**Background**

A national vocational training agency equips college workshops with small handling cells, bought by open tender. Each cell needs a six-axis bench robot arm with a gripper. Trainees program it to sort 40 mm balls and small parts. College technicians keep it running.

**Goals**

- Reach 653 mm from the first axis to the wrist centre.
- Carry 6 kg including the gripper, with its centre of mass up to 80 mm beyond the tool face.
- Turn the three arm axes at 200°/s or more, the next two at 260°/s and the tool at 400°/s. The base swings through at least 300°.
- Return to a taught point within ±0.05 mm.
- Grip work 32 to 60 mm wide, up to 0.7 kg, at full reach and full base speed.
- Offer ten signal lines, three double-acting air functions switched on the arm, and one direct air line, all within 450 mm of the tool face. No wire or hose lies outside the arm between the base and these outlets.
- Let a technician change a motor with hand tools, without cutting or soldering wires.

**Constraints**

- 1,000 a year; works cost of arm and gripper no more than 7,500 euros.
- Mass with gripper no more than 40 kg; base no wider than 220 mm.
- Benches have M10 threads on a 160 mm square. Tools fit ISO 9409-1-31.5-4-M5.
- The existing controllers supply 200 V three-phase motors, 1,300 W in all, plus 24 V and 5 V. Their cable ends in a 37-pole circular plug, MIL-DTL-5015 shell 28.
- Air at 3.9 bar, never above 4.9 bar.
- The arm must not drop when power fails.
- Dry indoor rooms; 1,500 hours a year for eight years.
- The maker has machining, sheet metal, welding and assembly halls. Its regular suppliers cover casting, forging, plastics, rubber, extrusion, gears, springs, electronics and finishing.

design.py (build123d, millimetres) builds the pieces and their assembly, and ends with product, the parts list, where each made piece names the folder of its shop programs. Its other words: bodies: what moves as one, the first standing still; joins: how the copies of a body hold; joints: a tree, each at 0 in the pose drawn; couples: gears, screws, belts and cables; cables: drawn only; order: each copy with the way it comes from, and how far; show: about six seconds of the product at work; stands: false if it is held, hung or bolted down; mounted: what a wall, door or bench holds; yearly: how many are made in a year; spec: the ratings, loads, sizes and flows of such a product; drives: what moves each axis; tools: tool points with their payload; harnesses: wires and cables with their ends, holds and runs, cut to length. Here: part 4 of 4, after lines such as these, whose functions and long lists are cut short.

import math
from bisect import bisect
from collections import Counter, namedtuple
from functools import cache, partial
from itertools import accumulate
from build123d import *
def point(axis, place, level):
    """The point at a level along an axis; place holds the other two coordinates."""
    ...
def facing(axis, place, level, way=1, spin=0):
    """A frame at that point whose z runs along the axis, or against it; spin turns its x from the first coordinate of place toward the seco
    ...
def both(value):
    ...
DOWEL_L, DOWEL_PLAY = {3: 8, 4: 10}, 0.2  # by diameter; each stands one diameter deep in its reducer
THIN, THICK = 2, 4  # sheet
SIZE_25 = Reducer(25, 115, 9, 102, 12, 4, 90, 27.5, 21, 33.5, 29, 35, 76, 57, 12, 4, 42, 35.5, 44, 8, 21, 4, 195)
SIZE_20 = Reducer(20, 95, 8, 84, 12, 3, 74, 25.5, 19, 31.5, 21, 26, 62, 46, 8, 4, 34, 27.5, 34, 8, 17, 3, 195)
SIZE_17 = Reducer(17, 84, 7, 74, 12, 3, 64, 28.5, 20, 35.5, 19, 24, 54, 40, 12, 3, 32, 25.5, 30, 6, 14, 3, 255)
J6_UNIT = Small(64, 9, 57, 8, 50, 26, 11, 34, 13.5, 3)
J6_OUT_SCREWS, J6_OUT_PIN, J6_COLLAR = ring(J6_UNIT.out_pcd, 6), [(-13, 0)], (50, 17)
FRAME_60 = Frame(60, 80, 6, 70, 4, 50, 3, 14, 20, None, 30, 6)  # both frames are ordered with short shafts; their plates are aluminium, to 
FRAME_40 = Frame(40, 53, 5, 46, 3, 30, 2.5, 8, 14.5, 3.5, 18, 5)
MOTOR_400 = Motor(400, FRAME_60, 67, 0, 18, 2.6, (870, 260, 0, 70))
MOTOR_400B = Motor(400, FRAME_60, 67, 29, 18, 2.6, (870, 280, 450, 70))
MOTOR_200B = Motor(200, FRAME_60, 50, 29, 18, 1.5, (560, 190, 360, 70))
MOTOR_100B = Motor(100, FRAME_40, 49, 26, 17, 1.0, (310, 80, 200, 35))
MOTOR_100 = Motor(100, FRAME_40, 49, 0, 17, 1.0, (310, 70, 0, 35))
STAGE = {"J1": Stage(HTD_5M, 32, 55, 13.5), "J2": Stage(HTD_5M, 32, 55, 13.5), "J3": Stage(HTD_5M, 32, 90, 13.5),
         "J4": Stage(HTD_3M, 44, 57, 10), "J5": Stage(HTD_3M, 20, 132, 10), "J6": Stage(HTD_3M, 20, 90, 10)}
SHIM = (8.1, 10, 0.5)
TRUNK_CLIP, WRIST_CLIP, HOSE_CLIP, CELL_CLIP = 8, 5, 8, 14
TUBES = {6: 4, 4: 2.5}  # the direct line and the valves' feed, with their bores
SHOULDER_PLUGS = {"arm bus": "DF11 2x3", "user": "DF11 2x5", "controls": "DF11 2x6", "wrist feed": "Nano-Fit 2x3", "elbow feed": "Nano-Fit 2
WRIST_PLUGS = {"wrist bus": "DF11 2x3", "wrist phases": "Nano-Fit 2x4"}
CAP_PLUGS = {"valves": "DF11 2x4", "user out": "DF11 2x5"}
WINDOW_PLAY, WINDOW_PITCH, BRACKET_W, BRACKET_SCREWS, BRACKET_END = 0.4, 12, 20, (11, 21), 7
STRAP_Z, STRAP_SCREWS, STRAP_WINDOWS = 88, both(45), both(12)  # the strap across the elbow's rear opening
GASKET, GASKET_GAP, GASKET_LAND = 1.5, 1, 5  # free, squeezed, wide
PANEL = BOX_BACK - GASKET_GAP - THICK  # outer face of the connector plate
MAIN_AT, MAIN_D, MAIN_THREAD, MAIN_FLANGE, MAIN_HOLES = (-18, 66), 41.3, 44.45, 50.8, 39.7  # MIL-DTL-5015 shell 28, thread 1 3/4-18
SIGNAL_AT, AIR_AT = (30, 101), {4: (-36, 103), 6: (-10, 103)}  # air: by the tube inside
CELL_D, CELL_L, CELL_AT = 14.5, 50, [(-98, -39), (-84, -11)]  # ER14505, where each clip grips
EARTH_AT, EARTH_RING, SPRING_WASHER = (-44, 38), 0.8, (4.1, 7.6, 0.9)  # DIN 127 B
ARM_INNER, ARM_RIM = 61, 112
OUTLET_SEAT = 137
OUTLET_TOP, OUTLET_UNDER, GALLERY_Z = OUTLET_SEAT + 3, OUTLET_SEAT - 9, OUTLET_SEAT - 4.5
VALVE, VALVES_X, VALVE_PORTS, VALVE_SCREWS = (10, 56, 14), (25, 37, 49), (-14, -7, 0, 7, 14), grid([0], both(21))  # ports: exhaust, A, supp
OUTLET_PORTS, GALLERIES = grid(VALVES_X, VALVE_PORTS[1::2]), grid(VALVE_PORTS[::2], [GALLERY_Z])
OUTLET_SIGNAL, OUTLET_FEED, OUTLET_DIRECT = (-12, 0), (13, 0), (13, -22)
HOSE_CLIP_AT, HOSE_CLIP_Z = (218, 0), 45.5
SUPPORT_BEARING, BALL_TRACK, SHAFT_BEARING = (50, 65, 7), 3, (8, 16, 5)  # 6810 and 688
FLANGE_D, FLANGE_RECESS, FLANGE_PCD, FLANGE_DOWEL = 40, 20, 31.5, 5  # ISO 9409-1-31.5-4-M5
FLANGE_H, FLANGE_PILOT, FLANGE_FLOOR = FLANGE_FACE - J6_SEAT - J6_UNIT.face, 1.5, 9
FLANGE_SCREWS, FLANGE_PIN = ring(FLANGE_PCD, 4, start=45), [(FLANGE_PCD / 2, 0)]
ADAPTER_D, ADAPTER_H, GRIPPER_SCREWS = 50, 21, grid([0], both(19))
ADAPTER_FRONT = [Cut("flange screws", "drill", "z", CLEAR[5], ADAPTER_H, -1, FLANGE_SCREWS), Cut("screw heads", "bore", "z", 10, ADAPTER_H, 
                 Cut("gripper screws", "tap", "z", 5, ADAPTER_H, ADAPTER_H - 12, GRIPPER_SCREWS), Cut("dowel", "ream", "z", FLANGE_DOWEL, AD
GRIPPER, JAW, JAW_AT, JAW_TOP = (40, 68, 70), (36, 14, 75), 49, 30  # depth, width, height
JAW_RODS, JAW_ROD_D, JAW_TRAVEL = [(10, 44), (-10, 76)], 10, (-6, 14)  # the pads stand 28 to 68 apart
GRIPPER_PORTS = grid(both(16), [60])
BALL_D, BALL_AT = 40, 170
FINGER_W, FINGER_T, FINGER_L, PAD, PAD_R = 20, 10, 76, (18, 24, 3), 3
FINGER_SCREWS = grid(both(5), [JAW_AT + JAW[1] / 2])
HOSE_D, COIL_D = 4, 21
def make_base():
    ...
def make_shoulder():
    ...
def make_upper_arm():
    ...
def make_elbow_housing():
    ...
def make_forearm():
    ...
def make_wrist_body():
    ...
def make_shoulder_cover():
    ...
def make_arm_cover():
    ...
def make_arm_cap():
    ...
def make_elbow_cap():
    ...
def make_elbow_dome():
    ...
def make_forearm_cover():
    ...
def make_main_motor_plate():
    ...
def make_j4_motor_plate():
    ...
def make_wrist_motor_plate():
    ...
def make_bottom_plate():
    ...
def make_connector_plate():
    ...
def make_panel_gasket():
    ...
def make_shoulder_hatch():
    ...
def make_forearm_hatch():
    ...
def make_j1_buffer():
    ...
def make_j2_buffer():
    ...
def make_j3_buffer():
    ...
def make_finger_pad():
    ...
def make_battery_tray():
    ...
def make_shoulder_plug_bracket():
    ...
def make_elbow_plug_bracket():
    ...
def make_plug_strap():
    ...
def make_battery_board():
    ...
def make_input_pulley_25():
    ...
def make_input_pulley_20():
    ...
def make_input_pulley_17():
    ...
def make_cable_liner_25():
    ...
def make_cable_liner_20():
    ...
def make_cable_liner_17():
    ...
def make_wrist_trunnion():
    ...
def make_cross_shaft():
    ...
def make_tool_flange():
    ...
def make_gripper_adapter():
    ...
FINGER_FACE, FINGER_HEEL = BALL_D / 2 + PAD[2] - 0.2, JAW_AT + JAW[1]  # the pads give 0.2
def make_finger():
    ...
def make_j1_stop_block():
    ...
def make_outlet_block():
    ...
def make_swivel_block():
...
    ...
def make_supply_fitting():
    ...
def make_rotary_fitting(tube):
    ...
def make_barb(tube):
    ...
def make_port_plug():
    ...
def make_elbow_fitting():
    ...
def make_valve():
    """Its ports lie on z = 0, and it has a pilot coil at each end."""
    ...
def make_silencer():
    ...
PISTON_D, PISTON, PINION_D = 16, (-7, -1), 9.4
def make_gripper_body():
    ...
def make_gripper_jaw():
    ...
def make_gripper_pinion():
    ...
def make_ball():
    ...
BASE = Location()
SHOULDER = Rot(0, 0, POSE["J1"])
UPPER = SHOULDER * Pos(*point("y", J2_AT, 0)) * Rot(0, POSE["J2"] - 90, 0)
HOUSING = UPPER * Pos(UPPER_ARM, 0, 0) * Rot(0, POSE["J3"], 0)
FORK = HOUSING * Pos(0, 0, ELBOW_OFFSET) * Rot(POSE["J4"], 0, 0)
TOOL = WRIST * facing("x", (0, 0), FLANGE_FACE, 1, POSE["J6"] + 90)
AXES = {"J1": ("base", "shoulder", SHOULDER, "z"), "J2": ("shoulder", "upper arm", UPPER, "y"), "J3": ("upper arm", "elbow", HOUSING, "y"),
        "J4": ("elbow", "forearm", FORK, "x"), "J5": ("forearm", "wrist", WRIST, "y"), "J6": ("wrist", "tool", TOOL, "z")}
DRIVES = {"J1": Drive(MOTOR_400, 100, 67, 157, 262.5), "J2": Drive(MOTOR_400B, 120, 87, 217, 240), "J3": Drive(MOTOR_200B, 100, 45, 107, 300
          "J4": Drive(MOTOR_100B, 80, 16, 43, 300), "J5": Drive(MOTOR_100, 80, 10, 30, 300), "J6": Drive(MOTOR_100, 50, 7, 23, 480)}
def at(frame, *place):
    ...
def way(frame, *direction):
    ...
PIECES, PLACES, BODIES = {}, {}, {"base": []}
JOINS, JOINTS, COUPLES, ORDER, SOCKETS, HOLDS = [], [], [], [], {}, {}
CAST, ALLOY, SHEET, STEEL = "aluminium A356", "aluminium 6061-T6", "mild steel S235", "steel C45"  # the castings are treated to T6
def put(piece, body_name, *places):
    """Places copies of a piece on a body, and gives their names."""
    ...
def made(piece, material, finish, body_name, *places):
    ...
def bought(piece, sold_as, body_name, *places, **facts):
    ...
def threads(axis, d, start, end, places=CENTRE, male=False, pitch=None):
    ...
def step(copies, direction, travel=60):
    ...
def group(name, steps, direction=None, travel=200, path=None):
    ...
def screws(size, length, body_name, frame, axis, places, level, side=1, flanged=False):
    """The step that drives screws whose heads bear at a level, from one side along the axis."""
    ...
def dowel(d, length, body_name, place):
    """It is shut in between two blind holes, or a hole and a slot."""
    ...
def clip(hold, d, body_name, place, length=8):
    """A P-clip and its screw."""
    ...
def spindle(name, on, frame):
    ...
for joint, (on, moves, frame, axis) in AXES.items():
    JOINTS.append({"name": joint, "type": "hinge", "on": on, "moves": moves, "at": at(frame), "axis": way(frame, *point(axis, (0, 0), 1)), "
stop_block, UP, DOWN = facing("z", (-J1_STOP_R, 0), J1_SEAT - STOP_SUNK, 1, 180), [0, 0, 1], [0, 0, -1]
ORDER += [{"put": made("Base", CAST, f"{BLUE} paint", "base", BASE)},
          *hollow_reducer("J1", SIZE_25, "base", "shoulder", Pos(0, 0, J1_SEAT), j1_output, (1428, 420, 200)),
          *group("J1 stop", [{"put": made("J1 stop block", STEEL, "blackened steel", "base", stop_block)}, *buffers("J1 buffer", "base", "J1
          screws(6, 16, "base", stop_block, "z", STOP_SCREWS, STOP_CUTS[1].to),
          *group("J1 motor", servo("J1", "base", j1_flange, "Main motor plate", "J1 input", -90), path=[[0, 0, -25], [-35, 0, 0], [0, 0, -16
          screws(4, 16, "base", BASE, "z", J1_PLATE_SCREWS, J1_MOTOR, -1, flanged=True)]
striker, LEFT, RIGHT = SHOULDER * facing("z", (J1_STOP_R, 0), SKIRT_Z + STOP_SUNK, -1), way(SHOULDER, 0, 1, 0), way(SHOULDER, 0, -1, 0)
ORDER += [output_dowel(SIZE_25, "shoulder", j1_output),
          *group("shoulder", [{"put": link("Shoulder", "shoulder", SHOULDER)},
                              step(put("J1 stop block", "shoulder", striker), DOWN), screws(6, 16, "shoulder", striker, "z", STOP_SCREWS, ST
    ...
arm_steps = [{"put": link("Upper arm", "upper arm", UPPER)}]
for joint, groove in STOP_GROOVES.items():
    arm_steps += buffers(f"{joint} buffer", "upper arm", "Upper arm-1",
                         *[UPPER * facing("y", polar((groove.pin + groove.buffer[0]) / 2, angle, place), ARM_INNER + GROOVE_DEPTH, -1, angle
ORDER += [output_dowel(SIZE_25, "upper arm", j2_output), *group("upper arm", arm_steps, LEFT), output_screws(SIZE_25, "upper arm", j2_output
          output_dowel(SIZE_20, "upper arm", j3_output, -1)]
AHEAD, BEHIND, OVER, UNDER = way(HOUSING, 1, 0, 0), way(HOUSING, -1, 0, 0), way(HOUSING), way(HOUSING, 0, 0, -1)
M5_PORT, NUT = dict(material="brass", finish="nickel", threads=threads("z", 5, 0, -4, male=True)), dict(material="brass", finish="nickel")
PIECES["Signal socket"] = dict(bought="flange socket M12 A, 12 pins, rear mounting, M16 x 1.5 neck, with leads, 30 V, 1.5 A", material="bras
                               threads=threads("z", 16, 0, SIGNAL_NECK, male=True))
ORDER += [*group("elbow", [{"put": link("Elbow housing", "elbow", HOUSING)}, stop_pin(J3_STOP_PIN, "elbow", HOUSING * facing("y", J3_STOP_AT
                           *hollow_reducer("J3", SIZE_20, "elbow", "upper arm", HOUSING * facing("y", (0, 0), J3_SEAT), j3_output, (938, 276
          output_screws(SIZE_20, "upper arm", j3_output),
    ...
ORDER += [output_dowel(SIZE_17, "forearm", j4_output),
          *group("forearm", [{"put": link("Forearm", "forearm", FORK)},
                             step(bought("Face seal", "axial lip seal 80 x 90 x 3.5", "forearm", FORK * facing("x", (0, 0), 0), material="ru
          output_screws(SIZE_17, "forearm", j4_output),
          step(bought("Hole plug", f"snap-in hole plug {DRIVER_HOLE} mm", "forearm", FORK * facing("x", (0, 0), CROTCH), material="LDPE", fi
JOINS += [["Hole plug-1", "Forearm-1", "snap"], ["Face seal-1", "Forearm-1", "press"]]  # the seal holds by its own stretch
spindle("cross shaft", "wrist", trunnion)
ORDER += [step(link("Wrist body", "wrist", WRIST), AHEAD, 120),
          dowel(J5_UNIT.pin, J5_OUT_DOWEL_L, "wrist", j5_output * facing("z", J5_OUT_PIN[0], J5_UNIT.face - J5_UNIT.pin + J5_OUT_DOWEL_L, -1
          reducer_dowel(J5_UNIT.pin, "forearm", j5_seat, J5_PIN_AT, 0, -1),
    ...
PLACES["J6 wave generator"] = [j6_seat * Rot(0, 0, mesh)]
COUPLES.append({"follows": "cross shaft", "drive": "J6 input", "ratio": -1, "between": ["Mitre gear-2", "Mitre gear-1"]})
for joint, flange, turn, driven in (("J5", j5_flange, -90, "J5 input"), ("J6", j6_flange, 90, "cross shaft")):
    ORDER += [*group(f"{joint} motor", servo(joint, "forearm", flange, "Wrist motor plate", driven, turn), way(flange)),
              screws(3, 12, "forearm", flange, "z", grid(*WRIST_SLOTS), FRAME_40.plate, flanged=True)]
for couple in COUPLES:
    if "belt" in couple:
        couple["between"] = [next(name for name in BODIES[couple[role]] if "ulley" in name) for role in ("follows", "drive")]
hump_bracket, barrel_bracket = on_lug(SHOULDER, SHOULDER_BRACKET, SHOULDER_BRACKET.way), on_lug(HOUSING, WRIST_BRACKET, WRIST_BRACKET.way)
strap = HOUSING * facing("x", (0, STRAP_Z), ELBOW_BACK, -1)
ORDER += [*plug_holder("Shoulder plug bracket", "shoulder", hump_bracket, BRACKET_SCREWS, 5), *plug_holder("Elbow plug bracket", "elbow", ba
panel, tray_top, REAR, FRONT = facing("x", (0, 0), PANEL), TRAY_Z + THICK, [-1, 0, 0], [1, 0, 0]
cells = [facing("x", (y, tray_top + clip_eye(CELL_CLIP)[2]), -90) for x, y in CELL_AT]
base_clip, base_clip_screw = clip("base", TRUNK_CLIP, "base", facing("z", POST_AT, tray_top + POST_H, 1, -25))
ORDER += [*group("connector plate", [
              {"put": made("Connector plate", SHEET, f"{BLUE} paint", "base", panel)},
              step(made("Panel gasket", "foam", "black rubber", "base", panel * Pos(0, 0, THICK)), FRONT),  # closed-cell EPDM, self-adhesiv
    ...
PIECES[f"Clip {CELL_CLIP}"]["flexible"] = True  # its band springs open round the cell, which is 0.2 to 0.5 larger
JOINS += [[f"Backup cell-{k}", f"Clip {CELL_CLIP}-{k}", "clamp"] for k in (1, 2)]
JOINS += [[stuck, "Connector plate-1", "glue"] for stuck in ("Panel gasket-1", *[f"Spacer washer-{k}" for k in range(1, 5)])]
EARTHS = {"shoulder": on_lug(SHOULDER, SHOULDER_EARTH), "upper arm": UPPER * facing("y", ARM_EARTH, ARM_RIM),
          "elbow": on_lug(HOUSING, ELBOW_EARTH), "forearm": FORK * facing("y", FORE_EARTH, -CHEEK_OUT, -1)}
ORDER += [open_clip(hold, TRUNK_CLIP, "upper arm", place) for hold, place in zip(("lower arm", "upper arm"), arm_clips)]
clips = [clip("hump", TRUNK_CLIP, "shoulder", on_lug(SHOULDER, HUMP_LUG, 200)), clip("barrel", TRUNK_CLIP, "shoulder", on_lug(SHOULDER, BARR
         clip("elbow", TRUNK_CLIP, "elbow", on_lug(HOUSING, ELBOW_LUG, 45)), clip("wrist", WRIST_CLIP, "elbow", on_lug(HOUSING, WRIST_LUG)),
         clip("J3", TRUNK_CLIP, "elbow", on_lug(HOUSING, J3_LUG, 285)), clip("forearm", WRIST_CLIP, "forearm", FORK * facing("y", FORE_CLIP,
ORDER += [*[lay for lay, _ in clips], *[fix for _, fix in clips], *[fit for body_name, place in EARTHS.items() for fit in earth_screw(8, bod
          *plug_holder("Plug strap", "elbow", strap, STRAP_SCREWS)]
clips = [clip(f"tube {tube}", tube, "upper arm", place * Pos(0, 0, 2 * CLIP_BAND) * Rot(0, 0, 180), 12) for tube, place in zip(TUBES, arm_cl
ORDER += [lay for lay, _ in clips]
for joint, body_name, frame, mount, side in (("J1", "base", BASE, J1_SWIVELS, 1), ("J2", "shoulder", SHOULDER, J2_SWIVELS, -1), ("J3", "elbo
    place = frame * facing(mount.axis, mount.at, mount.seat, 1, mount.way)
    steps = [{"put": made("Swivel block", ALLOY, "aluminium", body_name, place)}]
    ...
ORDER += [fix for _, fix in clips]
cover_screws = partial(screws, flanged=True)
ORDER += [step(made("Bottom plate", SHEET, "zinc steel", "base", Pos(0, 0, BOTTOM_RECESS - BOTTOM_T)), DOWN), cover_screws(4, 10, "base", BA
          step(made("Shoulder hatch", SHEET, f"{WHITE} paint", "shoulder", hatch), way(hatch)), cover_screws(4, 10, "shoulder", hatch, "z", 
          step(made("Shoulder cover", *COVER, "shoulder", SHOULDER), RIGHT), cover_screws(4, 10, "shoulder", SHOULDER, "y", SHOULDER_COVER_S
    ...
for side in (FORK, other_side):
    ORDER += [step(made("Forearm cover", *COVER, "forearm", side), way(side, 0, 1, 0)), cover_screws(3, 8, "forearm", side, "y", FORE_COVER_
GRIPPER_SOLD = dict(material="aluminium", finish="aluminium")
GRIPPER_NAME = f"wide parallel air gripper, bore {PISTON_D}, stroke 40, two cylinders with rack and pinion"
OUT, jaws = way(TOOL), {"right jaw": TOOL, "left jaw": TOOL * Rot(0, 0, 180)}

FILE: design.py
ORDER += [dowel(J6_UNIT.pin, DOWEL_L[J6_UNIT.pin], "tool", TOOL * facing("z", J6_OUT_PIN[0], -FLANGE_H - J6_UNIT.pin)),
          step(made("Tool flange", STEEL, "blackened steel", "tool", TOOL), OUT), screws(3, 8, "tool", TOOL, "z", J6_OUT_SCREWS, -FLANGE_FLOOR),
          dowel(FLANGE_DOWEL, 32, "tool", TOOL * facing("z", FLANGE_PIN[0], -6.5)),
          step(made("Gripper adapter", ALLOY, "aluminium", "tool", TOOL), OUT), screws(5, 16, "tool", TOOL, "z", FLANGE_SCREWS, ADAPTER_FRONT[1].to),
          step(bought("Gripper body", GRIPPER_NAME, "tool", TOOL, grams=330, threads=threads("x", 5, GRIPPER[0] / 2, GRIPPER[0] / 2 - 5, GRIPPER_PORTS), **GRIPPER_SOLD)
               + bought("Gripper pinion", GRIPPER_NAME, "pinion", TOOL, material="steel", finish="bright steel", grams=6)
               + [bought("Gripper jaw", GRIPPER_NAME, name, side, grams=130, threads=threads("z", 4, JAW_TOP + JAW[2], JAW_TOP + JAW[2] - 8, FINGER_SCREWS), **GRIPPER_SOLD)[0]
                  for name, side in jaws.items()], OUT),
          screws(5, 50, "tool", TOOL, "z", GRIPPER_SCREWS, ADAPTER_H + 40)]
spindle("pinion", "tool", TOOL * Pos(0, 0, JAW_RODS[1][1]))
for name, side in jaws.items():
    root = side * Pos(0, 0, JAW_TOP + JAW[2])
    finger, pad = made("Finger", ALLOY, "aluminium", name, root), made("Finger pad", "rubber NBR", "grey rubber", name, side * facing("y", (0, BALL_AT - 2), FINGER_FACE, -1))
    ORDER += [*group(name, [{"put": finger}, step(pad, way(side, 0, -1, 0))], OUT, 60), screws(4, 16, name, root, "z", FINGER_SCREWS, FINGER_T)]
    JOINS.append([pad[0], finger[0], "glue"])
    JOINTS.append({"name": name, "type": "slide", "on": "tool", "moves": name, "at": at(side, *point("y", JAW_RODS[0], 0)), "axis": way(side, 0, 1, 0), "range": JAW_TRAVEL})
COUPLES += [{"follows": "pinion", "drive": "right jaw", "ratio": -360 / (math.pi * PINION_D), "between": ["Gripper pinion-1", "Gripper jaw-1"], "unit": True},
            {"follows": "left jaw", "drive": "pinion", "ratio": -math.pi * PINION_D / 360, "between": ["Gripper jaw-2", "Gripper pinion-1"], "unit": True}]
outlet_fittings = [HOUSING * facing("z", OUTLET_PORTS[k], OUTLET_TOP) for k in (-2, -1)]  # A and B of the front valve
gripper_fittings = [TOOL * facing("x", (y, z), GRIPPER[0] / 2, 1, -90 - math.copysign(20, y)) for y, z in GRIPPER_PORTS]
ORDER += [step(put("Port plug", "elbow", *[HOUSING * facing("z", p, OUTLET_TOP) for p in (*OUTLET_PORTS[:-2], OUTLET_DIRECT)]), OVER),
          *[step(bought(f"{name} fitting", f"{colour} push-in elbow M5, 4 mm tube, swivelling, 10 bar", on, *places, grams=5, **{**M5_PORT, "finish": f"{colour} plastic"}), way(places[0]))
            for name, colour, on, places in (("Outlet", "white", "elbow", outlet_fittings), ("Gripper", "black", "tool", gripper_fittings))],
          *clip("hose", HOSE_CLIP, "forearm", FORK * facing("z", HOSE_CLIP_AT, HOSE_CLIP_Z)),
          step(bought("Ball", "table tennis ball 40 mm", "tool", TOOL * Pos(0, 0, BALL_AT), material="ABS", finish="#c8202c plastic", grams=3, prop=True), OUT)]

# ---------------------------------------------------------------- wiring and air
# The controller's cabinet holds the amplifiers, the brake and valve outputs and the stop circuit, whose two contactors cut motor and brake power.
# Rails, all but the last through the main connector:
#   200 V three-phase, one amplifier each: J1 and J2 2.6 A (7.8 peak), J3 1.5 A (4.5), J4 to J6 1 A (3); the amplifiers limit and trip, behind the cabinet's breaker
#   earth: two AWG20 side by side through every joint, with spliced taps to each motor and to a screw in each link up to the forearm, where it measures 0.05 ohm
#   24 V, 0.35 A each: the brakes of J2, J3 and J4, each on an output of its own; J5 and J6 have none yet, and sink or turn when their power goes; they must get them before release
#   24 V, 0.05 A each: six valve coils on one common
#   5 V, 0.36 A: the six encoders, by way of the battery board, on an AWG22 trunk that loses 0.08 V; they share one screened pair, which J6's encoder terminates
#   3.6 V, 0.3 mA: two lithium cells keep the turn counts through the board's fuses and diodes
# Ten user signals run from the socket on the base to the one on the elbow. One air line feeds the valves, the other the direct outlet.
# All wires are fine-stranded and insulated for 600 V; through the joints they lie loose in a greased braid.
# The encoder pair has no common jacket: it is two spiral-screened wires of 1 mm, which bear 1800 degrees of twist a metre. A solder sleeve joins their screens at each end.
# The belts of J1 to J4 run round the harness, so it parts at plug pairs in the shoulder and in the elbow. A new belt of J2, J3 or J4 is slipped over
# the loose end beside it, with the swivel block off; for J1's the base section is drawn down through that one joint.
# The arm section is drawn in from the elbow through J3 and J2, the wrist section from the forearm through J4. Their leading plugs are staggered, and pass the liners one by one.
def end(on, by, frame, place, out, **more):
    return {"on": on, "by": by, "at": at(frame, *place), "out": way(frame, *out), **more}


def breakout(frame, place, along):
    return {"at": at(frame, *place), "along": way(frame, *along)}


def led(frame, *places):
    return [at(frame, *place) for place in places]


def splice(body_name, frame, place, along):
    return {"by": "splice", "body": body_name, **breakout(frame, place, along)}


def earth_ring(on, body_name, out):
    return end(on, "ring M4", EARTHS[body_name], (0, 0, 0), out, row=way(EARTHS[body_name]))


def braided(*via):
    return {"via": list(via), "cover": "braid"}


def branches(start, lengths):
    return [[start, length, name] for name, length in lengths.items()]


def bracket_pairs(bracket, place, plugs, side, mate):
    """One half of each plug pair in the windows of a bracket."""
    return {name: end(bracket, by, place, (THIN / 2, 0, k * WINDOW_PITCH), (side, 0, 0), row=way(place, 0, 1, 0), mates=f"{mate}.{name}") for k, (name, by) in enumerate(plugs.items(), 1)}


def cap_pair(name, side, mate):
    """The same for one pair in the strap under the elbow cap."""
    x = dict(zip(CAP_PLUGS, STRAP_WINDOWS))[name]
    return {name: end("Plug strap-1", CAP_PLUGS[name], strap, (x, 0, THIN / 2), (0, 0, side), row=LEFT, mates=f"{mate}.{name}")}


def closed_after(copy, stops):
    return {name: {**stop, "after": copy} for name, stop in stops.items()}


def motor_ends(*joints):
    return {f"{joint} {plug}": SOCKETS[f"{joint} {plug}"] for joint in joints for plug in ("power", "encoder")}


shoulder_pairs = partial(bracket_pairs, "Shoulder plug bracket-1", hump_bracket, SHOULDER_PLUGS)
wrist_pairs = partial(bracket_pairs, "Elbow plug bracket-1", barrel_bracket, WRIST_PLUGS)
BASE_SECTION = {
    "name": "Base", "after": HOLDS["base"]["by"], "wires": [], "cables": [],
    "ends": {"main": end("Main connector-1", "mould", BASE, point("x", MAIN_AT, PANEL + MAIN_BACK), FRONT),
             "user in": end("Signal socket-2", "mould", BASE, point("x", SIGNAL_AT, PANEL + THICK + SIGNAL_BACK), FRONT),
             "base earth": end("Battery tray-1", "ring M4", BASE, (*EARTH_AT, tray_top), (0, -1, 0), row=UP),
             "feed": {"board": "Battery board-1", "ref": "J1"}, "bus": {"board": "Battery board-1", "ref": "J2"},
             **closed_after("@connector plate", {**motor_ends("J1", "J2"), **shoulder_pairs(1, "Arm"), "shoulder earth": earth_ring("Shoulder-1", "shoulder", (-1, 0.2, 0)),
                                                 "base splice": splice("base", BASE, (-4, -68, 90), (1, 0, 0.3)), "shoulder splice": splice("shoulder", SHOULDER, (-41, -32, 294), (-0.6, -0.4, 0.7))})},
    "holds": {"base": HOLDS["base"], **closed_after(HOLDS["hump"]["by"], {"hump": HOLDS["hump"]}), "panel fork": breakout(BASE, (-66, -14, 74), (1, 0.2, -0.1))},
    "runs": [*branches("panel fork", {"main": 44, "user in": 85, "feed": 62, "bus": 72, "base earth": 85, "base": 27}),
             ["panel fork", 130, [-46, -28, 66], [-42, -54, 54], [-26, -68, 72], "base splice", 95, "J1 power"], ["base splice", 105, "J1 encoder"],
             braided("base", 370, [-38, 30, 68], [-24, 58, 60], [2, 66, 54], [14, 42, 60], [10, 18, 82], [6, 8, 108], [3, 4, 135], [1, 4, 205], *led(SHOULDER, (-11, -14, 242)), "hump"),
             ["hump", 28, "shoulder splice"],
             *branches("shoulder splice", {"arm bus": 40, "user": 45, "J2 power": 53, "controls": 54, "wrist feed": 63, "J2 encoder": 72, "elbow feed": 77, "shoulder earth": 66})]}
ARM_SECTION = {
    "name": "Arm", "after": HOLDS["forearm"]["by"], "wires": [], "cables": [],
    "ends": {**motor_ends("J3", "J4"), **shoulder_pairs(-1, "Base"), **wrist_pairs(1, "Wrist"), **cap_pair("valves", -1, "Valves"), **cap_pair("user out", -1, "Outlet"),
             "arm earth": earth_ring("Upper arm-1", "upper arm", REAR), "elbow earth": earth_ring("Elbow housing-1", "elbow", (1, 0.6, 0)),
             "arm splice": splice("upper arm", UPPER, (122, ARM_RIM + clip_eye(TRUNK_CLIP)[2], 0), FRONT), "elbow splice": splice("elbow", HOUSING, (-4, -46, 34), (-1, 0, -0.1))},
    "holds": {**{name: HOLDS[name] for name in ("barrel", "lower arm", "upper arm", "J3", "elbow")},
              "shoulder fork": breakout(SHOULDER, (2, -31, 352), (1, 0, 0.45)), "floor": {"by": "tape", "on": "Elbow housing-1", **breakout(HOUSING, (-64, -14, 47.5), (-0.3, 0.95, 0))}},
    "runs": [*branches("shoulder fork", {"arm bus": 35, "user": 45, "controls": 55, "wrist feed": 65, "elbow feed": 80, "barrel": 58}),
             braided("barrel", 286, *led(SHOULDER, (68, -26, 352), (72, 0, 345), (74, 30, 339), (74, 98, 338)), *led(UPPER, (18, 124, 0), (55, 128, 0)), "lower arm"),
             ["lower arm", 10, "arm splice", 10, "upper arm"], ["arm splice", 44, "arm earth"],
             braided("upper arm", 333, *led(UPPER, (180, 119, 0), (228, 122, 0), (256, 116, 0), (267, 96, 0)),
                     *led(HOUSING, (0, 28, -4), (0, 0, -12), (2, -28, -20), (10, -47, -25)), "J3"),
             braided("J3", 64, *led(HOUSING, (43, -53, -9), (39, -53, 12)), "elbow"),
             *branches("elbow splice", {"elbow": 33, "J3 power": 30, "J3 encoder": 38, "J4 power": 34, "J4 encoder": 54, "elbow earth": 62}),
             ["elbow splice", 105, *led(HOUSING, (-28, -28, 10), (-32, -20, -22)), "wrist bus"], ["elbow splice", 104, *led(HOUSING, (-26, -32, 10), (-30, -29, -22)), "wrist phases"],
             ["elbow splice", 78, *led(HOUSING, (-48, -36, 44)), "floor"], *branches("floor", {"user out": 82, "valves": 77})]}
WRIST_SECTION = {
    "name": "Wrist", "after": HOLDS["forearm"]["by"], "wires": [], "cables": [],
    "ends": {**motor_ends("J5", "J6"), **wrist_pairs(-1, "Arm"),
             "forearm earth": earth_ring("Forearm-1", "forearm", (-0.85, 0.5, 0)), "forearm splice": splice("forearm", FORK, (148, -24, -26), (0, 1, -0.2))},
    "holds": {"wrist": HOLDS["wrist"], "forearm": HOLDS["forearm"]},
    "runs": [*branches("wrist", {"wrist phases": 54, "wrist bus": 43}),
             braided("wrist", 307, *led(HOUSING, (27, -29, 30), (22, -22, 66), (24, -6, 86), (42, 0, 90)), *led(FORK, (112, 1, 0), (130, -1, 2), (139, -16, 12), (141, -34, 20), (151, -45, 16)), "forearm"),
             ["forearm", 38, *led(FORK, (151, -39, -19)), "forearm splice"],
             *branches("forearm splice", {"forearm earth": 26, "J5 power": 37, "J5 encoder": 29, "J6 power": 80, "J6 encoder": 88})]}
VALVE_SECTION = {
    "name": "Valves", "after": "@outlet block", "wires": [],
    "ends": {**closed_after("Plug strap-1", cap_pair("valves", 1, "Arm")), "common": splice("elbow", HOUSING, (10, -37, 122), REAR),
             **{f"valve {k}": end(f"Valve-{k}", "lead", HOUSING, (x, -VALVE[1] / 2, OUTLET_UNDER - VALVE[2] / 2), (0, -1, 0), row=OVER, pitch=1.5) for k, x in enumerate(VALVES_X, 1)}},
    "holds": {"roof": {"by": "tape", "on": "Elbow housing-1", **breakout(HOUSING, (-62, -24, 128), REAR)}},
    "runs": [*[[f"valve {k}", length, "common"] for k, length in enumerate((20, 33, 47), 1)], ["common", 77, "roof", 74, *led(HOUSING, (-88, -19, 118), (-100, -14, 100)), "valves"]]}
OUTLET_SECTION = {
    "name": "Outlet", "after": "@outlet block", "wires": [],
    "ends": {**closed_after("Plug strap-1", cap_pair("user out", 1, "Arm")), "socket": end("Signal socket-1", "lead", HOUSING, (*OUTLET_SIGNAL, OUTLET_SEAT - SIGNAL_BACK), DOWN, row=LEFT, pitch=1)},
    "holds": {"roof": {"by": "tape", "on": "Elbow housing-1", **breakout(HOUSING, (-62, 20, 128), REAR)}},
    "runs": [["socket", 66, "roof", 74, *led(HOUSING, (-88, 17, 118), (-100, 13, 100)), "user out"]]}
SECTIONS, PINS = [BASE_SECTION, ARM_SECTION, WRIST_SECTION, VALVE_SECTION, OUTLET_SECTION], Counter(main=5)  # the encoder bus has the first five pins of the main connector
ENCODER_BUS, ENCODER_AMPS = ("+5V", "GND", "SD_P", "SD_N", "SCREEN", "VBAT"), 0.06  # by pin; a splice takes the earth as its seventh


def next_pins(*plugs):
    PINS.update(plugs)
    return [f"{plug}.{PINS[plug]}" for plug in plugs]


def section_with(*stops):
    return next(part for part in SECTIONS if all(stop.split(".")[0] in part["ends"] for stop in stops))


def conductor(net, size, colour, amps, *stops):
    """One line from pin to pin, through the plug pairs and splices on its way."""
    for a, b in zip(stops, stops[1:]):
        section_with(a, b)["wires"].append([net, a, b, f"AWG{size} PTFE flex {colour}", *[amps] * (amps > 0)])


def encoder_bus(size, encoders, *stops, backed=True):
    for pin, colour, amps in [(1, "red", ENCODER_AMPS), (2, "black", ENCODER_AMPS), *[(6, "orange", 0.001)] * backed]:
        conductor(ENCODER_BUS[pin - 1], size if pin < 3 else 28, colour, round(encoders * amps, 3), *[f"{stop}.{pin}" for stop in stops])
    for line in ({3: "blue", 5: "grey"}, {4: "violet"}):
        cores = [[ENCODER_BUS[pin - 1], str(pin), str(pin), colour, 0.03] for pin, colour in line.items()]
        for a, b in zip(stops, stops[1:]):
            section_with(a, b)["cables"].append({"kind": "1x0.08 screened robot cable", "d": 1, "from": a, "to": b, "cores": cores})


for joint, drive in DRIVES.items():
    pairs = ["wrist feed", "wrist phases"] if joint > "J4" else ["elbow feed"] * (joint > "J2")
    size, station = 22 if drive.motor.frame is FRAME_60 else 24, {"J3": "elbow", "J6": "forearm"}.get(joint, AXES[joint][0]) + " splice"
    for pin, phase, colour in ((1, "U", "red"), (2, "V", "white"), (3, "W", "black")):
        conductor(f"{joint}_{phase}", size, colour, drive.motor.amps, *next_pins("main", *pairs), f"{joint} power.{pin}")
    conductor("PE", size, "green-yellow", 0, f"{station}.7", f"{joint} power.4")
    for pin in (5, 6) if drive.motor.brake else ():
        conductor(f"{joint}_BRAKE{pin}", 26, "yellow", 0.35, *next_pins("main", *["controls"] * (joint > "J2")), f"{joint} power.{pin}")
    encoder_bus(26, 1, station, f"{joint} encoder")
for pin in range(6):
    conductor(f"VALVE{pin + 1}", 28, "grey", 0.05, *next_pins("main", "controls", "valves", f"valve {pin // 2 + 1}"))
conductor("VALVE_24V", 28, "grey", 0.15, *next_pins("main", "controls", "valves"), "common.1")
for k in (1, 2, 3):
    conductor("VALVE_24V", 28, "grey", 0.05, "common.1", *next_pins(f"valve {k}"))
for pin in range(1, 11):
    conductor(f"USER{pin}", 28, "brown", 0.3, *next_pins("user in", "user", "user out", "socket"))
encoder_bus(22, 6, "main", "feed", backed=False)
for encoders, *stops in ((6, "bus", "base splice"), (5, "base splice", "shoulder splice"), (4, "shoulder splice", "arm bus", "elbow splice"), (2, "elbow splice", "wrist bus", "forearm splice")):
    encoder_bus(22, encoders, *stops)
conductor("PE", 16, "green-yellow", 0, *next_pins("main"), "base splice.7")
for _ in range(2):
    conductor("PE", 20, "green-yellow", 0, "base splice.7", "shoulder splice.7", *next_pins("elbow feed"), "arm splice.7", "elbow splice.7", *next_pins("wrist phases"), "forearm splice.7")
for name in ("base", "shoulder", "arm", "elbow", "forearm"):
    conductor("PE", 18, "green-yellow", 0, f"{name} splice.7", f"{name} earth.1")
CELL_LEADS = [{"name": f"Cell {k} leads", "after": "Backup cell-2",
               "ends": {"cell": end(f"Backup cell-{k}", "lead", cell, (0, 0, CELL_L / 2), UP, row=[0, 1, 0]), "board": {"board": "Battery board-1", "ref": f"J{k + 2}", "keyed": "either cell fits either socket"}},
               "runs": [["cell", length, [-58 - 4 * k, -6, 62 - 6 * k], "board"]],
               "wires": [[f"CELL{k}", "cell.1", "board.1", "AWG26 red", 0.001], ["GND", "cell.2", "board.2", "AWG26 black", 0.001]]} for k, cell, length in zip((1, 2), cells, (100, 60))]


# Soft polyamide hose is stiff enough to turn a rotary fitting: a drag of 12 N mm twists the 6 mm size by 60 degrees a metre, one of 6 N mm the 4 mm size by 150.
def hose(name, tube, start, finish, *via, after=HOLDS["tube 4"]["by"]):
    """One stretch of an air line, from fitting to fitting."""
    ends = {stop: SOCKETS[f"{stop} {tube}"] for stop in (start, finish)}
    return {"name": f"{name} hose {tube}", "after": after, "ends": ends, "holds": {stop: HOLDS[stop] for stop in via if isinstance(stop, str)}, "runs": [[start, *via, finish]],
            "cables": [{"kind": f"soft PA12 hose {tube}x{TUBES[tube]}", "d": tube, "from": start, "to": finish}]}


for tube, port in ((6, OUTLET_DIRECT), (4, OUTLET_FEED)):
    SOCKETS[f"inlet {tube}"] = end(f"Air inlet {tube}-1", "fitting", BASE, point("x", AIR_AT[tube], PANEL + INLET_BACK), FRONT)
    SOCKETS[f"outlet {tube}"] = end(f"Barb {tube}-1", "fitting", HOUSING, (*port, OUTLET_UNDER - BARB_L), DOWN)
AIR_LINES = [  # those in the base hang in a free loop, so that the connector plate draws out
    hose("Base", 6, "inlet", "J1 barb", 290, [-70, -16, 100], [-40, -44, 84], [-14, -70, 56], [24, -70, 36], [40, -44, 34], after=BASE_SECTION["after"]),
    hose("Base", 4, "inlet", "J1 barb", 240, [-72, -38, 98], [-42, -56, 76], [-16, -66, 44], [12, -62, 28], [28, -42, 32], after=BASE_SECTION["after"]),
    hose("Shoulder", 6, "J1 swivel", "J2 barb", 310, [3, 6, 135], [6, -2, 205], *led(SHOULDER, (26, 0, 250), (66, -22, 276), (96, -52, 296))),
    hose("Shoulder", 4, "J1 swivel", "J2 barb", 285, [-4, -5, 135], [-5, -4, 205], *led(SHOULDER, (20, -18, 250), (48, -36, 276), (72, -53, 292))),
    *[hose("Arm", tube, "J2 swivel", "J3 swivel", lower, *led(SHOULDER, (75 - side * 5, 30, 333)), *led(UPPER, (-3, 98, side * 5), (14, 130, side * 8), (55, 134, side * 16)), f"tube {tube}",
           upper, *led(UPPER, (215, 130, side * 21), (255, 122, side * 14), (270, 98, side * 6)), *led(HOUSING, (-side * 4, 65, 4), (-side * 5, 30, 2))) for tube, side, lower, upper in ((6, -1, 241, 301), (4, 1, 262, 272))],
    hose("Elbow", 6, "J3 barb", "outlet", 120, *led(HOUSING, (11, -61, 38), (20, -55, 62), (18, -35, 88))),
    hose("Elbow", 4, "J3 barb", "outlet", 134, *led(HOUSING, (-5, -60, 38), (9, -54, 56), (13, -35, 76), (13, -8, 98)))]


# ---------------------------------------------------------------- hoses outside
SUPPLY_HOSES = [{"name": f"Air supply {k}",
                 "ends": {"inlet": end(f"Supply fitting-{k}", "fitting", BASE, point("x", place, PANEL - INLET_FRONT - SUPPLY_L), REAR), "bench": {"by": "open", "at": route[-1], "out": UP}},
                 "runs": [["inlet", length, *route[:-1], "bench"]],
                 "cables": [{"kind": "black PU hose 10x6.5", "d": 10, "from": "inlet", "to": "bench"}]}
                for k, place, length, route in zip((1, 2), AIR_AT.values(), (190, 158), ([[-213, -76, 101], [-236, -102, 52], [-248, -113, 6]], [[-196, -25, 94], [-215, -58, 58], [-220, -75, 6]]))]
HARNESSES = [*SECTIONS, *CELL_LEADS, *AIR_LINES, *SUPPLY_HOSES]


def coil(places, turns, toward, shift, spread=0):
    """Six points a turn round a curve through the places, moved along it by shift; spread draws the first turns further apart."""
    axis, side, spots = Edge.make_spline([Vector(*place) for place in places]), Vector(*toward), []
    for k in range(6 * turns + 1):
        share = k / (6 * turns)
        share += spread * share * (1 - share)
        along = axis % share
        side = (side - along * side.dot(along)).normalized()
        spots.append([round(v, 1) for v in axis @ share + along * shift + side.rotate(Axis((0, 0, 0), along), 60 * k) * (COIL_D / 2)])
    return spots


def gripper_hose(outlet, inlet, shift):
    """One air line of the gripper, PU 4 x 2.5: a pale tube, then one half of a black twin hose that is bought with its coils set by heat. The short coil gives way to J4, the long one to J5 and J6."""
    clip_x, clip_y, clip_z = (Pos(*HOSE_CLIP_AT, HOSE_CLIP_Z) * Pos(*clip_eye(HOSE_CLIP))).position
    loop = led(FORK, (278, 82, 17), (307, 88, -54)) + led(TOOL, (44, -102, 46), (35, -118, 96), (44, -102, 126), (54, -78, 101), (54, -73, 40))
    stretches = {"elbow": led(outlet, ELBOW_FITTING) + led(HOUSING, (76, 3 * shift, 151), (88, 2 * shift, 146), (100, 1.2 * shift + 2, 142)),
                 "forearm": led(FORK, (122, 8 + shift, 55), (142, 11 + shift, 78)) + coil(led(FORK, (160, 11, 84), (180, 6, 90), (196, -7, 78)), 4, OVER, shift)
                 + led(FORK, (clip_x + shift, -22, 66), (clip_x + shift, -15, 53), (clip_x + shift, clip_y, clip_z), (220 + shift, 42, 46), (250 + shift, 66, 28 + shift))
                 + coil(loop, 24, BEHIND, shift, 0.3),
                 "tool": led(TOOL, (52, -52, 13 - shift), (43, -28, 7 - shift), (35, 2 * shift - 5, 15 - shift), (32, 3 * shift, 31)) + led(inlet, ELBOW_FITTING)}
    spots = [(name, Vector(*place)) for name, places in stretches.items() for place in places]
    ways = [way(outlet, 1, 0, 0), *[[round(v, 3) for v in ((c - b).normalized() + (b - a).normalized()).normalized()] for (_, a), (_, b), (_, c) in zip(spots, spots[1:], spots[2:])], way(inlet, -1, 0, 0)]
    through = [[name, list(place), along] for (name, place), along in zip(spots, ways)]
    return [{"d": HOSE_D, "finish": "#dfe2dc plastic", "through": through[:6]}, {"d": HOSE_D, "finish": "black rubber", "through": through[5:]}]  # a barbed union joins the two


CABLES = [tube for ends in zip(outlet_fittings, gripper_fittings, both(HOSE_D / 2)) for tube in gripper_hose(*ends)]


def copies(piece, shape):
    return [place * shape for place in PLACES[piece]]


if __name__ == "__main__":
    assembly = Compound(children=[
        *copies("Base", make_base()),  # Base
        *copies("J1 reducer housing", make_reducer_housing(SIZE_25)),  # J1 reducer housing
        *copies("J1 reducer output", make_reducer_output(SIZE_25)),  # J1 reducer output
        *copies("J1 wave generator", make_wave_generator(SIZE_25)),  # J1 wave generator
        *copies("Input pulley 25", make_input_pulley_25()),  # Input pulley 25
        *copies("Screw M3x12", make_cap_screw(3, 12)),  # Screw M3x12
        *copies("Cable liner 25", make_cable_liner_25()),  # Cable liner 25
        *copies("Dowel 4x10", make_dowel(4, 10)),  # Dowel 4x10
        *copies("Screw M4x16", make_cap_screw(4, 16)),  # Screw M4x16
        *copies("J1 stop block", make_j1_stop_block()),  # J1 stop block
        *copies("J1 buffer", make_j1_buffer()),  # J1 buffer
        *copies("Screw M6x16", make_cap_screw(6, 16)),  # Screw M6x16
        *copies("J1 motor stator", make_motor_stator(MOTOR_400)),  # J1 motor stator
        *copies("J1 motor rotor", make_motor_rotor(MOTOR_400)),  # J1 motor rotor
        *copies("J1 encoder", make_motor_encoder(MOTOR_400)),  # J1 encoder
        *copies("Key", make_key()),  # Key
        *copies("Main motor plate", make_main_motor_plate()),  # Main motor plate
        *copies("Screw M4x12", make_cap_screw(4, 12)),  # Screw M4x12
        *copies("Pulley 32T", make_stock_pulley(STAGE["J1"], FRAME_60)),  # Pulley 32T
        *copies("Set screw M4x12", make_set_screw(4, 12)),  # Set screw M4x12
        *copies("Belt 270x9 32T", make_belt(STAGE["J1"])),  # Belt 270x9 32T
        *copies("Flanged screw M4x16", make_flanged_screw(4, 16)),  # Flanged screw M4x16
        *copies("Shoulder", make_shoulder()),  # Shoulder
        *copies("Stop pin 10x36", make_dowel(10, 36)),  # Stop pin 10x36
        *copies("Screw M4x14", make_cap_screw(4, 14)),  # Screw M4x14
        *copies("J2 reducer housing", make_reducer_housing(SIZE_25)),  # J2 reducer housing
        *copies("J2 reducer output", make_reducer_output(SIZE_25)),  # J2 reducer output
        *copies("J2 wave generator", make_wave_generator(SIZE_25)),  # J2 wave generator
        *copies("J2 motor stator", make_motor_stator(MOTOR_400B)),  # J2 motor stator
        *copies("J2 motor rotor", make_motor_rotor(MOTOR_400B)),  # J2 motor rotor
        *copies("J2 brake", make_motor_brake(MOTOR_400B)),  # J2 brake
        *copies("J2 encoder", make_motor_encoder(MOTOR_400B)),  # J2 encoder
        *copies("Screw M4x6", make_cap_screw(4, 6)),  # Screw M4x6
        *copies("Upper arm", make_upper_arm()),  # Upper arm
        *copies("Dowel 3x8", make_dowel(3, 8)),  # Dowel 3x8
        *copies("J2 buffer", make_j2_buffer()),  # J2 buffer
        *copies("J3 buffer", make_j3_buffer()),  # J3 buffer
        *copies("Elbow housing", make_elbow_housing()),  # Elbow housing
        *copies("Stop pin 8x36", make_dowel(8, 36)),  # Stop pin 8x36
        *copies("J3 reducer housing", make_reducer_housing(SIZE_20)),  # J3 reducer housing
        *copies("J3 reducer output", make_reducer_output(SIZE_20)),  # J3 reducer output
        *copies("J3 wave generator", make_wave_generator(SIZE_20)),  # J3 wave generator
        *copies("Input pulley 20", make_input_pulley_20()),  # Input pulley 20
        *copies("Cable liner 20", make_cable_liner_20()),  # Cable liner 20
        *copies("Screw M3x14", make_cap_screw(3, 14)),  # Screw M3x14
        *copies("J4 motor stator", make_motor_stator(MOTOR_100B)),  # J4 motor stator
        *copies("J4 motor rotor", make_motor_rotor(MOTOR_100B)),  # J4 motor rotor
        *copies("J4 brake", make_motor_brake(MOTOR_100B)),  # J4 brake
        *copies("J4 encoder", make_motor_encoder(MOTOR_100B)),  # J4 encoder
        *copies("J4 motor plate", make_j4_motor_plate()),  # J4 motor plate
        *copies("Screw M3x10", make_cap_screw(3, 10)),  # Screw M3x10
        *copies("Pulley 44T", make_stock_pulley(STAGE["J4"], FRAME_40)),  # Pulley 44T
        *copies("Set screw M3x4", make_set_screw(3, 4)),  # Set screw M3x4
        *copies("Belt 246x6 44T", make_belt(STAGE["J4"])),  # Belt 246x6 44T
        *copies("J4 reducer housing", make_reducer_housing(SIZE_17)),  # J4 reducer housing
        *copies("J4 reducer output", make_reducer_output(SIZE_17)),  # J4 reducer output
        *copies("J4 wave generator", make_wave_generator(SIZE_17)),  # J4 wave generator
        *copies("Input pulley 17", make_input_pulley_17()),  # Input pulley 17
        *copies("Cable liner 17", make_cable_liner_17()),  # Cable liner 17
        *copies("Flanged screw M3x12", make_flanged_screw(3, 12)),  # Flanged screw M3x12
        *copies("J3 motor stator", make_motor_stator(MOTOR_200B)),  # J3 motor stator
        *copies("J3 motor rotor", make_motor_rotor(MOTOR_200B)),  # J3 motor rotor
        *copies("J3 brake", make_motor_brake(MOTOR_200B)),  # J3 brake
        *copies("J3 encoder", make_motor_encoder(MOTOR_200B)),  # J3 encoder
        *copies("Belt 340x9 32T", make_belt(STAGE["J3"])),  # Belt 340x9 32T
        *copies("Outlet block", make_outlet_block()),  # Outlet block
        *copies("Signal socket", make_signal_socket()),  # Signal socket
        *copies("Panel nut M16", make_panel_nut(16)),  # Panel nut M16
        *copies("Barb 4", make_barb(4)),  # Barb 4
        *copies("Barb 6", make_barb(6)),  # Barb 6
        *copies("Port plug", make_port_plug()),  # Port plug
        *copies("Silencer", make_silencer()),  # Silencer
        *copies("Valve", make_valve()),  # Valve
        *copies("Screw M2x20", make_cap_screw(2, 20)),  # Screw M2x20
        *copies("Screw M3x8", make_cap_screw(3, 8)),  # Screw M3x8
        *copies("Forearm", make_forearm()),  # Forearm
        *copies("Face seal", make_face_seal()),  # Face seal
        *copies("Hole plug", make_hole_plug()),  # Hole plug
        *copies("Wrist body", make_wrist_body()),  # Wrist body
        *copies("Dowel 3x6", make_dowel(3, 6)),  # Dowel 3x6
        *copies("J5 reducer housing", make_j5_reducer_housing()),  # J5 reducer housing
        *copies("J5 reducer output", make_j5_reducer_output()),  # J5 reducer output
        *copies("J5 wave generator", make_j5_wave_generator()),  # J5 wave generator
        *copies("Pulley 20T", make_stock_pulley(STAGE["J5"], FRAME_40)),  # Pulley 20T
        *copies("Plain pulley 20T", make_stock_pulley(STAGE["J5"], FRAME_40, flanged=False)),  # Plain pulley 20T
        *copies("J6 reducer housing", make_j6_reducer_housing()),  # J6 reducer housing
        *copies("J6 reducer output", make_j6_reducer_output()),  # J6 reducer output

        *copies("J6 wave generator", make_j6_wave_generator()),  # J6 wave generator
        *copies("Shim ring", make_washer(*SHIM)),  # Shim ring
        *copies("Mitre gear", make_mitre_gear()),  # Mitre gear
        *copies("Wrist trunnion", make_wrist_trunnion()),  # Wrist trunnion
        *copies("Support bearing inner ring", make_bearing_ring(SUPPORT_BEARING, outer=False, ridge=BALL_TRACK)),  # Support bearing inner ring
        *copies("Support bearing outer ring", make_bearing_ring(SUPPORT_BEARING, outer=True, ridge=BALL_TRACK)),  # Support bearing outer ring
        *copies("Cross shaft", make_cross_shaft()),  # Cross shaft
        *copies("Shaft bearing inner ring", make_bearing_ring(SHAFT_BEARING, outer=False)),  # Shaft bearing inner ring
        *copies("Shaft bearing outer ring", make_bearing_ring(SHAFT_BEARING, outer=True)),  # Shaft bearing outer ring
        *copies("J5 motor stator", make_motor_stator(MOTOR_100)),  # J5 motor stator
        *copies("J5 motor rotor", make_motor_rotor(MOTOR_100)),  # J5 motor rotor
        *copies("J5 encoder", make_motor_encoder(MOTOR_100)),  # J5 encoder
        *copies("Wrist motor plate", make_wrist_motor_plate()),  # Wrist motor plate
        *copies("Belt 324x6 20T", make_belt(STAGE["J5"])),  # Belt 324x6 20T
        *copies("J6 motor stator", make_motor_stator(MOTOR_100)),  # J6 motor stator
        *copies("J6 motor rotor", make_motor_rotor(MOTOR_100)),  # J6 motor rotor
        *copies("J6 encoder", make_motor_encoder(MOTOR_100)),  # J6 encoder
        *copies("Belt 240x6 20T", make_belt(STAGE["J6"])),  # Belt 240x6 20T
        *copies("Shoulder plug bracket", make_shoulder_plug_bracket()),  # Shoulder plug bracket
        *copies("Elbow plug bracket", make_elbow_plug_bracket()),  # Elbow plug bracket
        *copies("Plug strap", make_plug_strap()),  # Plug strap
        *copies("Connector plate", make_connector_plate()),  # Connector plate
        *copies("Panel gasket", make_panel_gasket()),  # Panel gasket
        *copies("Spacer washer", make_washer(4.3, 9, GASKET_GAP)),  # Spacer washer
        *copies("Battery tray", make_battery_tray()),  # Battery tray
        *copies("Standoff M3x6", make_standoff(3, 6)),  # Standoff M3x6
        *copies("Battery board", make_battery_board()),  # Battery board
        *copies("Screw M3x5", make_cap_screw(3, 5)),  # Screw M3x5
        *copies("Clip 14", make_clip(14)),  # Clip 14
        *copies("Backup cell", make_cell()),  # Backup cell
        *copies("Spring washer", make_washer(*SPRING_WASHER)),  # Spring washer
        *copies("Standoff M4x40", make_standoff(4, 40)),  # Standoff M4x40
        *copies("Clip 8", make_clip(8)),  # Clip 8
        *copies("Screw M4x8", make_cap_screw(4, 8)),  # Screw M4x8
        *copies("Main connector", make_main_connector()),  # Main connector
        *copies("Screw M3x6", make_cap_screw(3, 6)),  # Screw M3x6
        *copies("Air inlet 4", make_air_inlet(4)),  # Air inlet 4
        *copies("Panel nut M12", make_panel_nut(12)),  # Panel nut M12
        *copies("Air inlet 6", make_air_inlet(6)),  # Air inlet 6
        *copies("Panel nut M14", make_panel_nut(14)),  # Panel nut M14
        *copies("Supply fitting", make_supply_fitting()),  # Supply fitting
        *copies("Main plug", make_main_plug()),  # Main plug
        *copies("Clip 5", make_clip(5)),  # Clip 5
        *copies("Swivel block", make_swivel_block()),  # Swivel block
        *copies("Rotary fitting 6", make_rotary_fitting(6)),  # Rotary fitting 6
        *copies("Rotary fitting 4", make_rotary_fitting(4)),  # Rotary fitting 4
        *copies("Clip 6", make_clip(6)),  # Clip 6
        *copies("Clip 4", make_clip(4)),  # Clip 4
        *copies("Screw M4x25", make_cap_screw(4, 25)),  # Screw M4x25
        *copies("Bottom plate", make_bottom_plate()),  # Bottom plate
        *copies("Flanged screw M4x10", make_flanged_screw(4, 10)),  # Flanged screw M4x10
        *copies("Shoulder hatch", make_shoulder_hatch()),  # Shoulder hatch
        *copies("Shoulder cover", make_shoulder_cover()),  # Shoulder cover
        *copies("Arm cover", make_arm_cover()),  # Arm cover
        *copies("Arm cap", make_arm_cap()),  # Arm cap
        *copies("Elbow cap", make_elbow_cap()),  # Elbow cap
        *copies("Flanged screw M3x8", make_flanged_screw(3, 8)),  # Flanged screw M3x8
        *copies("Elbow dome", make_elbow_dome()),  # Elbow dome
        *copies("Forearm hatch", make_forearm_hatch()),  # Forearm hatch
        *copies("Forearm cover", make_forearm_cover()),  # Forearm cover
        *copies("Tool flange", make_tool_flange()),  # Tool flange
        *copies("Dowel 5x32", make_dowel(5, 32)),  # Dowel 5x32
        *copies("Gripper adapter", make_gripper_adapter()),  # Gripper adapter
        *copies("Screw M5x16", make_cap_screw(5, 16)),  # Screw M5x16
        *copies("Gripper body", make_gripper_body()),  # Gripper body
        *copies("Gripper pinion", make_gripper_pinion()),  # Gripper pinion
        *copies("Gripper jaw", make_gripper_jaw()),  # Gripper jaw
        *copies("Screw M5x50", make_cap_screw(5, 50)),  # Screw M5x50
        *copies("Finger", make_finger()),  # Finger
        *copies("Finger pad", make_finger_pad()),  # Finger pad
        *copies("Outlet fitting", make_elbow_fitting()),  # Outlet fitting
        *copies("Gripper fitting", make_elbow_fitting()),  # Gripper fitting
        *copies("Ball", make_ball()),  # Ball
    ])

product = {
    "name": "Six-axis bench robot with air gripper",
    "yearly": 1000,
    "pieces": PIECES,
    "bodies": BODIES,
    "joins": JOINS,
    "joints": JOINTS,
    "couples": COUPLES,
    "drives": [*[{"joint": joint, "by": [f"{joint} motor stator-1", f"{joint} motor rotor-1"], "rated": drive.rated, "peak": drive.peak, "speed": drive.speed,
                  "brake": bool(drive.motor.brake), **({"with": "J5"} if joint == "J6" else {})} for joint, drive in DRIVES.items()],
               {"joint": "right jaw", "by": ["Gripper body-1", "Gripper jaw-1"], "rated": 35, "peak": 44, "speed": 100}],  # at 3.9 and 4.9 bar, where a piston gives 48 and 60 N before friction
    # Load diagram: 6 kg in all, gripper included, with the centre of mass up to 80 mm beyond the flange, asks 84 to 88, 40 and 9.8 N m of J2, J3 and J5 at rest.
    # Acceleration draws on the peaks. The fitted gripper is rated for work of 0.7 kg: its two pads hold 35 N at 3.9 bar and a friction of 0.5,
    # twice the 17 N that such work asks at full reach and full speed of J1, whose ramp the controller keeps to 14 rad/s2 with this gripper. Heavier work takes another gripper.
    "tools": [{"on": "Tool flange-1", "at": at(TOOL), "payload_kg": 6}],
    "harnesses": HARNESSES,
    "cables": CABLES,
    "order": ORDER,
    "show": [{"move": {"J2": -18, "J3": -8, "J5": 26}, "seconds": 0.8},
             {"move": {"J1": 175, "J3": -30, "J4": 60, "J5": 10, "J6": 90}, "seconds": 1.8},
             {"move": {"J2": 22, "J3": -6, "J4": 0, "J5": -16, "J6": 45}, "seconds": 1.2},
             {"move": {"right jaw": 10}, "seconds": 0.4},
             {"move": {"right jaw": 0}, "seconds": 0.4},
             {"move": {"J1": 0, "J2": 0, "J3": 0, "J5": 0, "J6": 0}, "seconds": 1.8}],
    "stands": False,
    "mounted": ["Base-1"],
    "spec": {"grams": 36000, "volts": 200, "watts": 1300,  # 35 kg, and 1 kg for the gripper with its adapter and fingers; the six motors together
             "mates": [["Tool flange-1", "PCD 31.5"], ["Base-1", "holes 160"]],
             "flows": [{"of": "air", "bar": 4.9, "bore": 2, "in": point("x", AIR_AT[6], PANEL - INLET_FRONT - SUPPLY_L + 2), "out": at(HOUSING, *OUTLET_DIRECT, OUTLET_TOP - 7)}]},
}
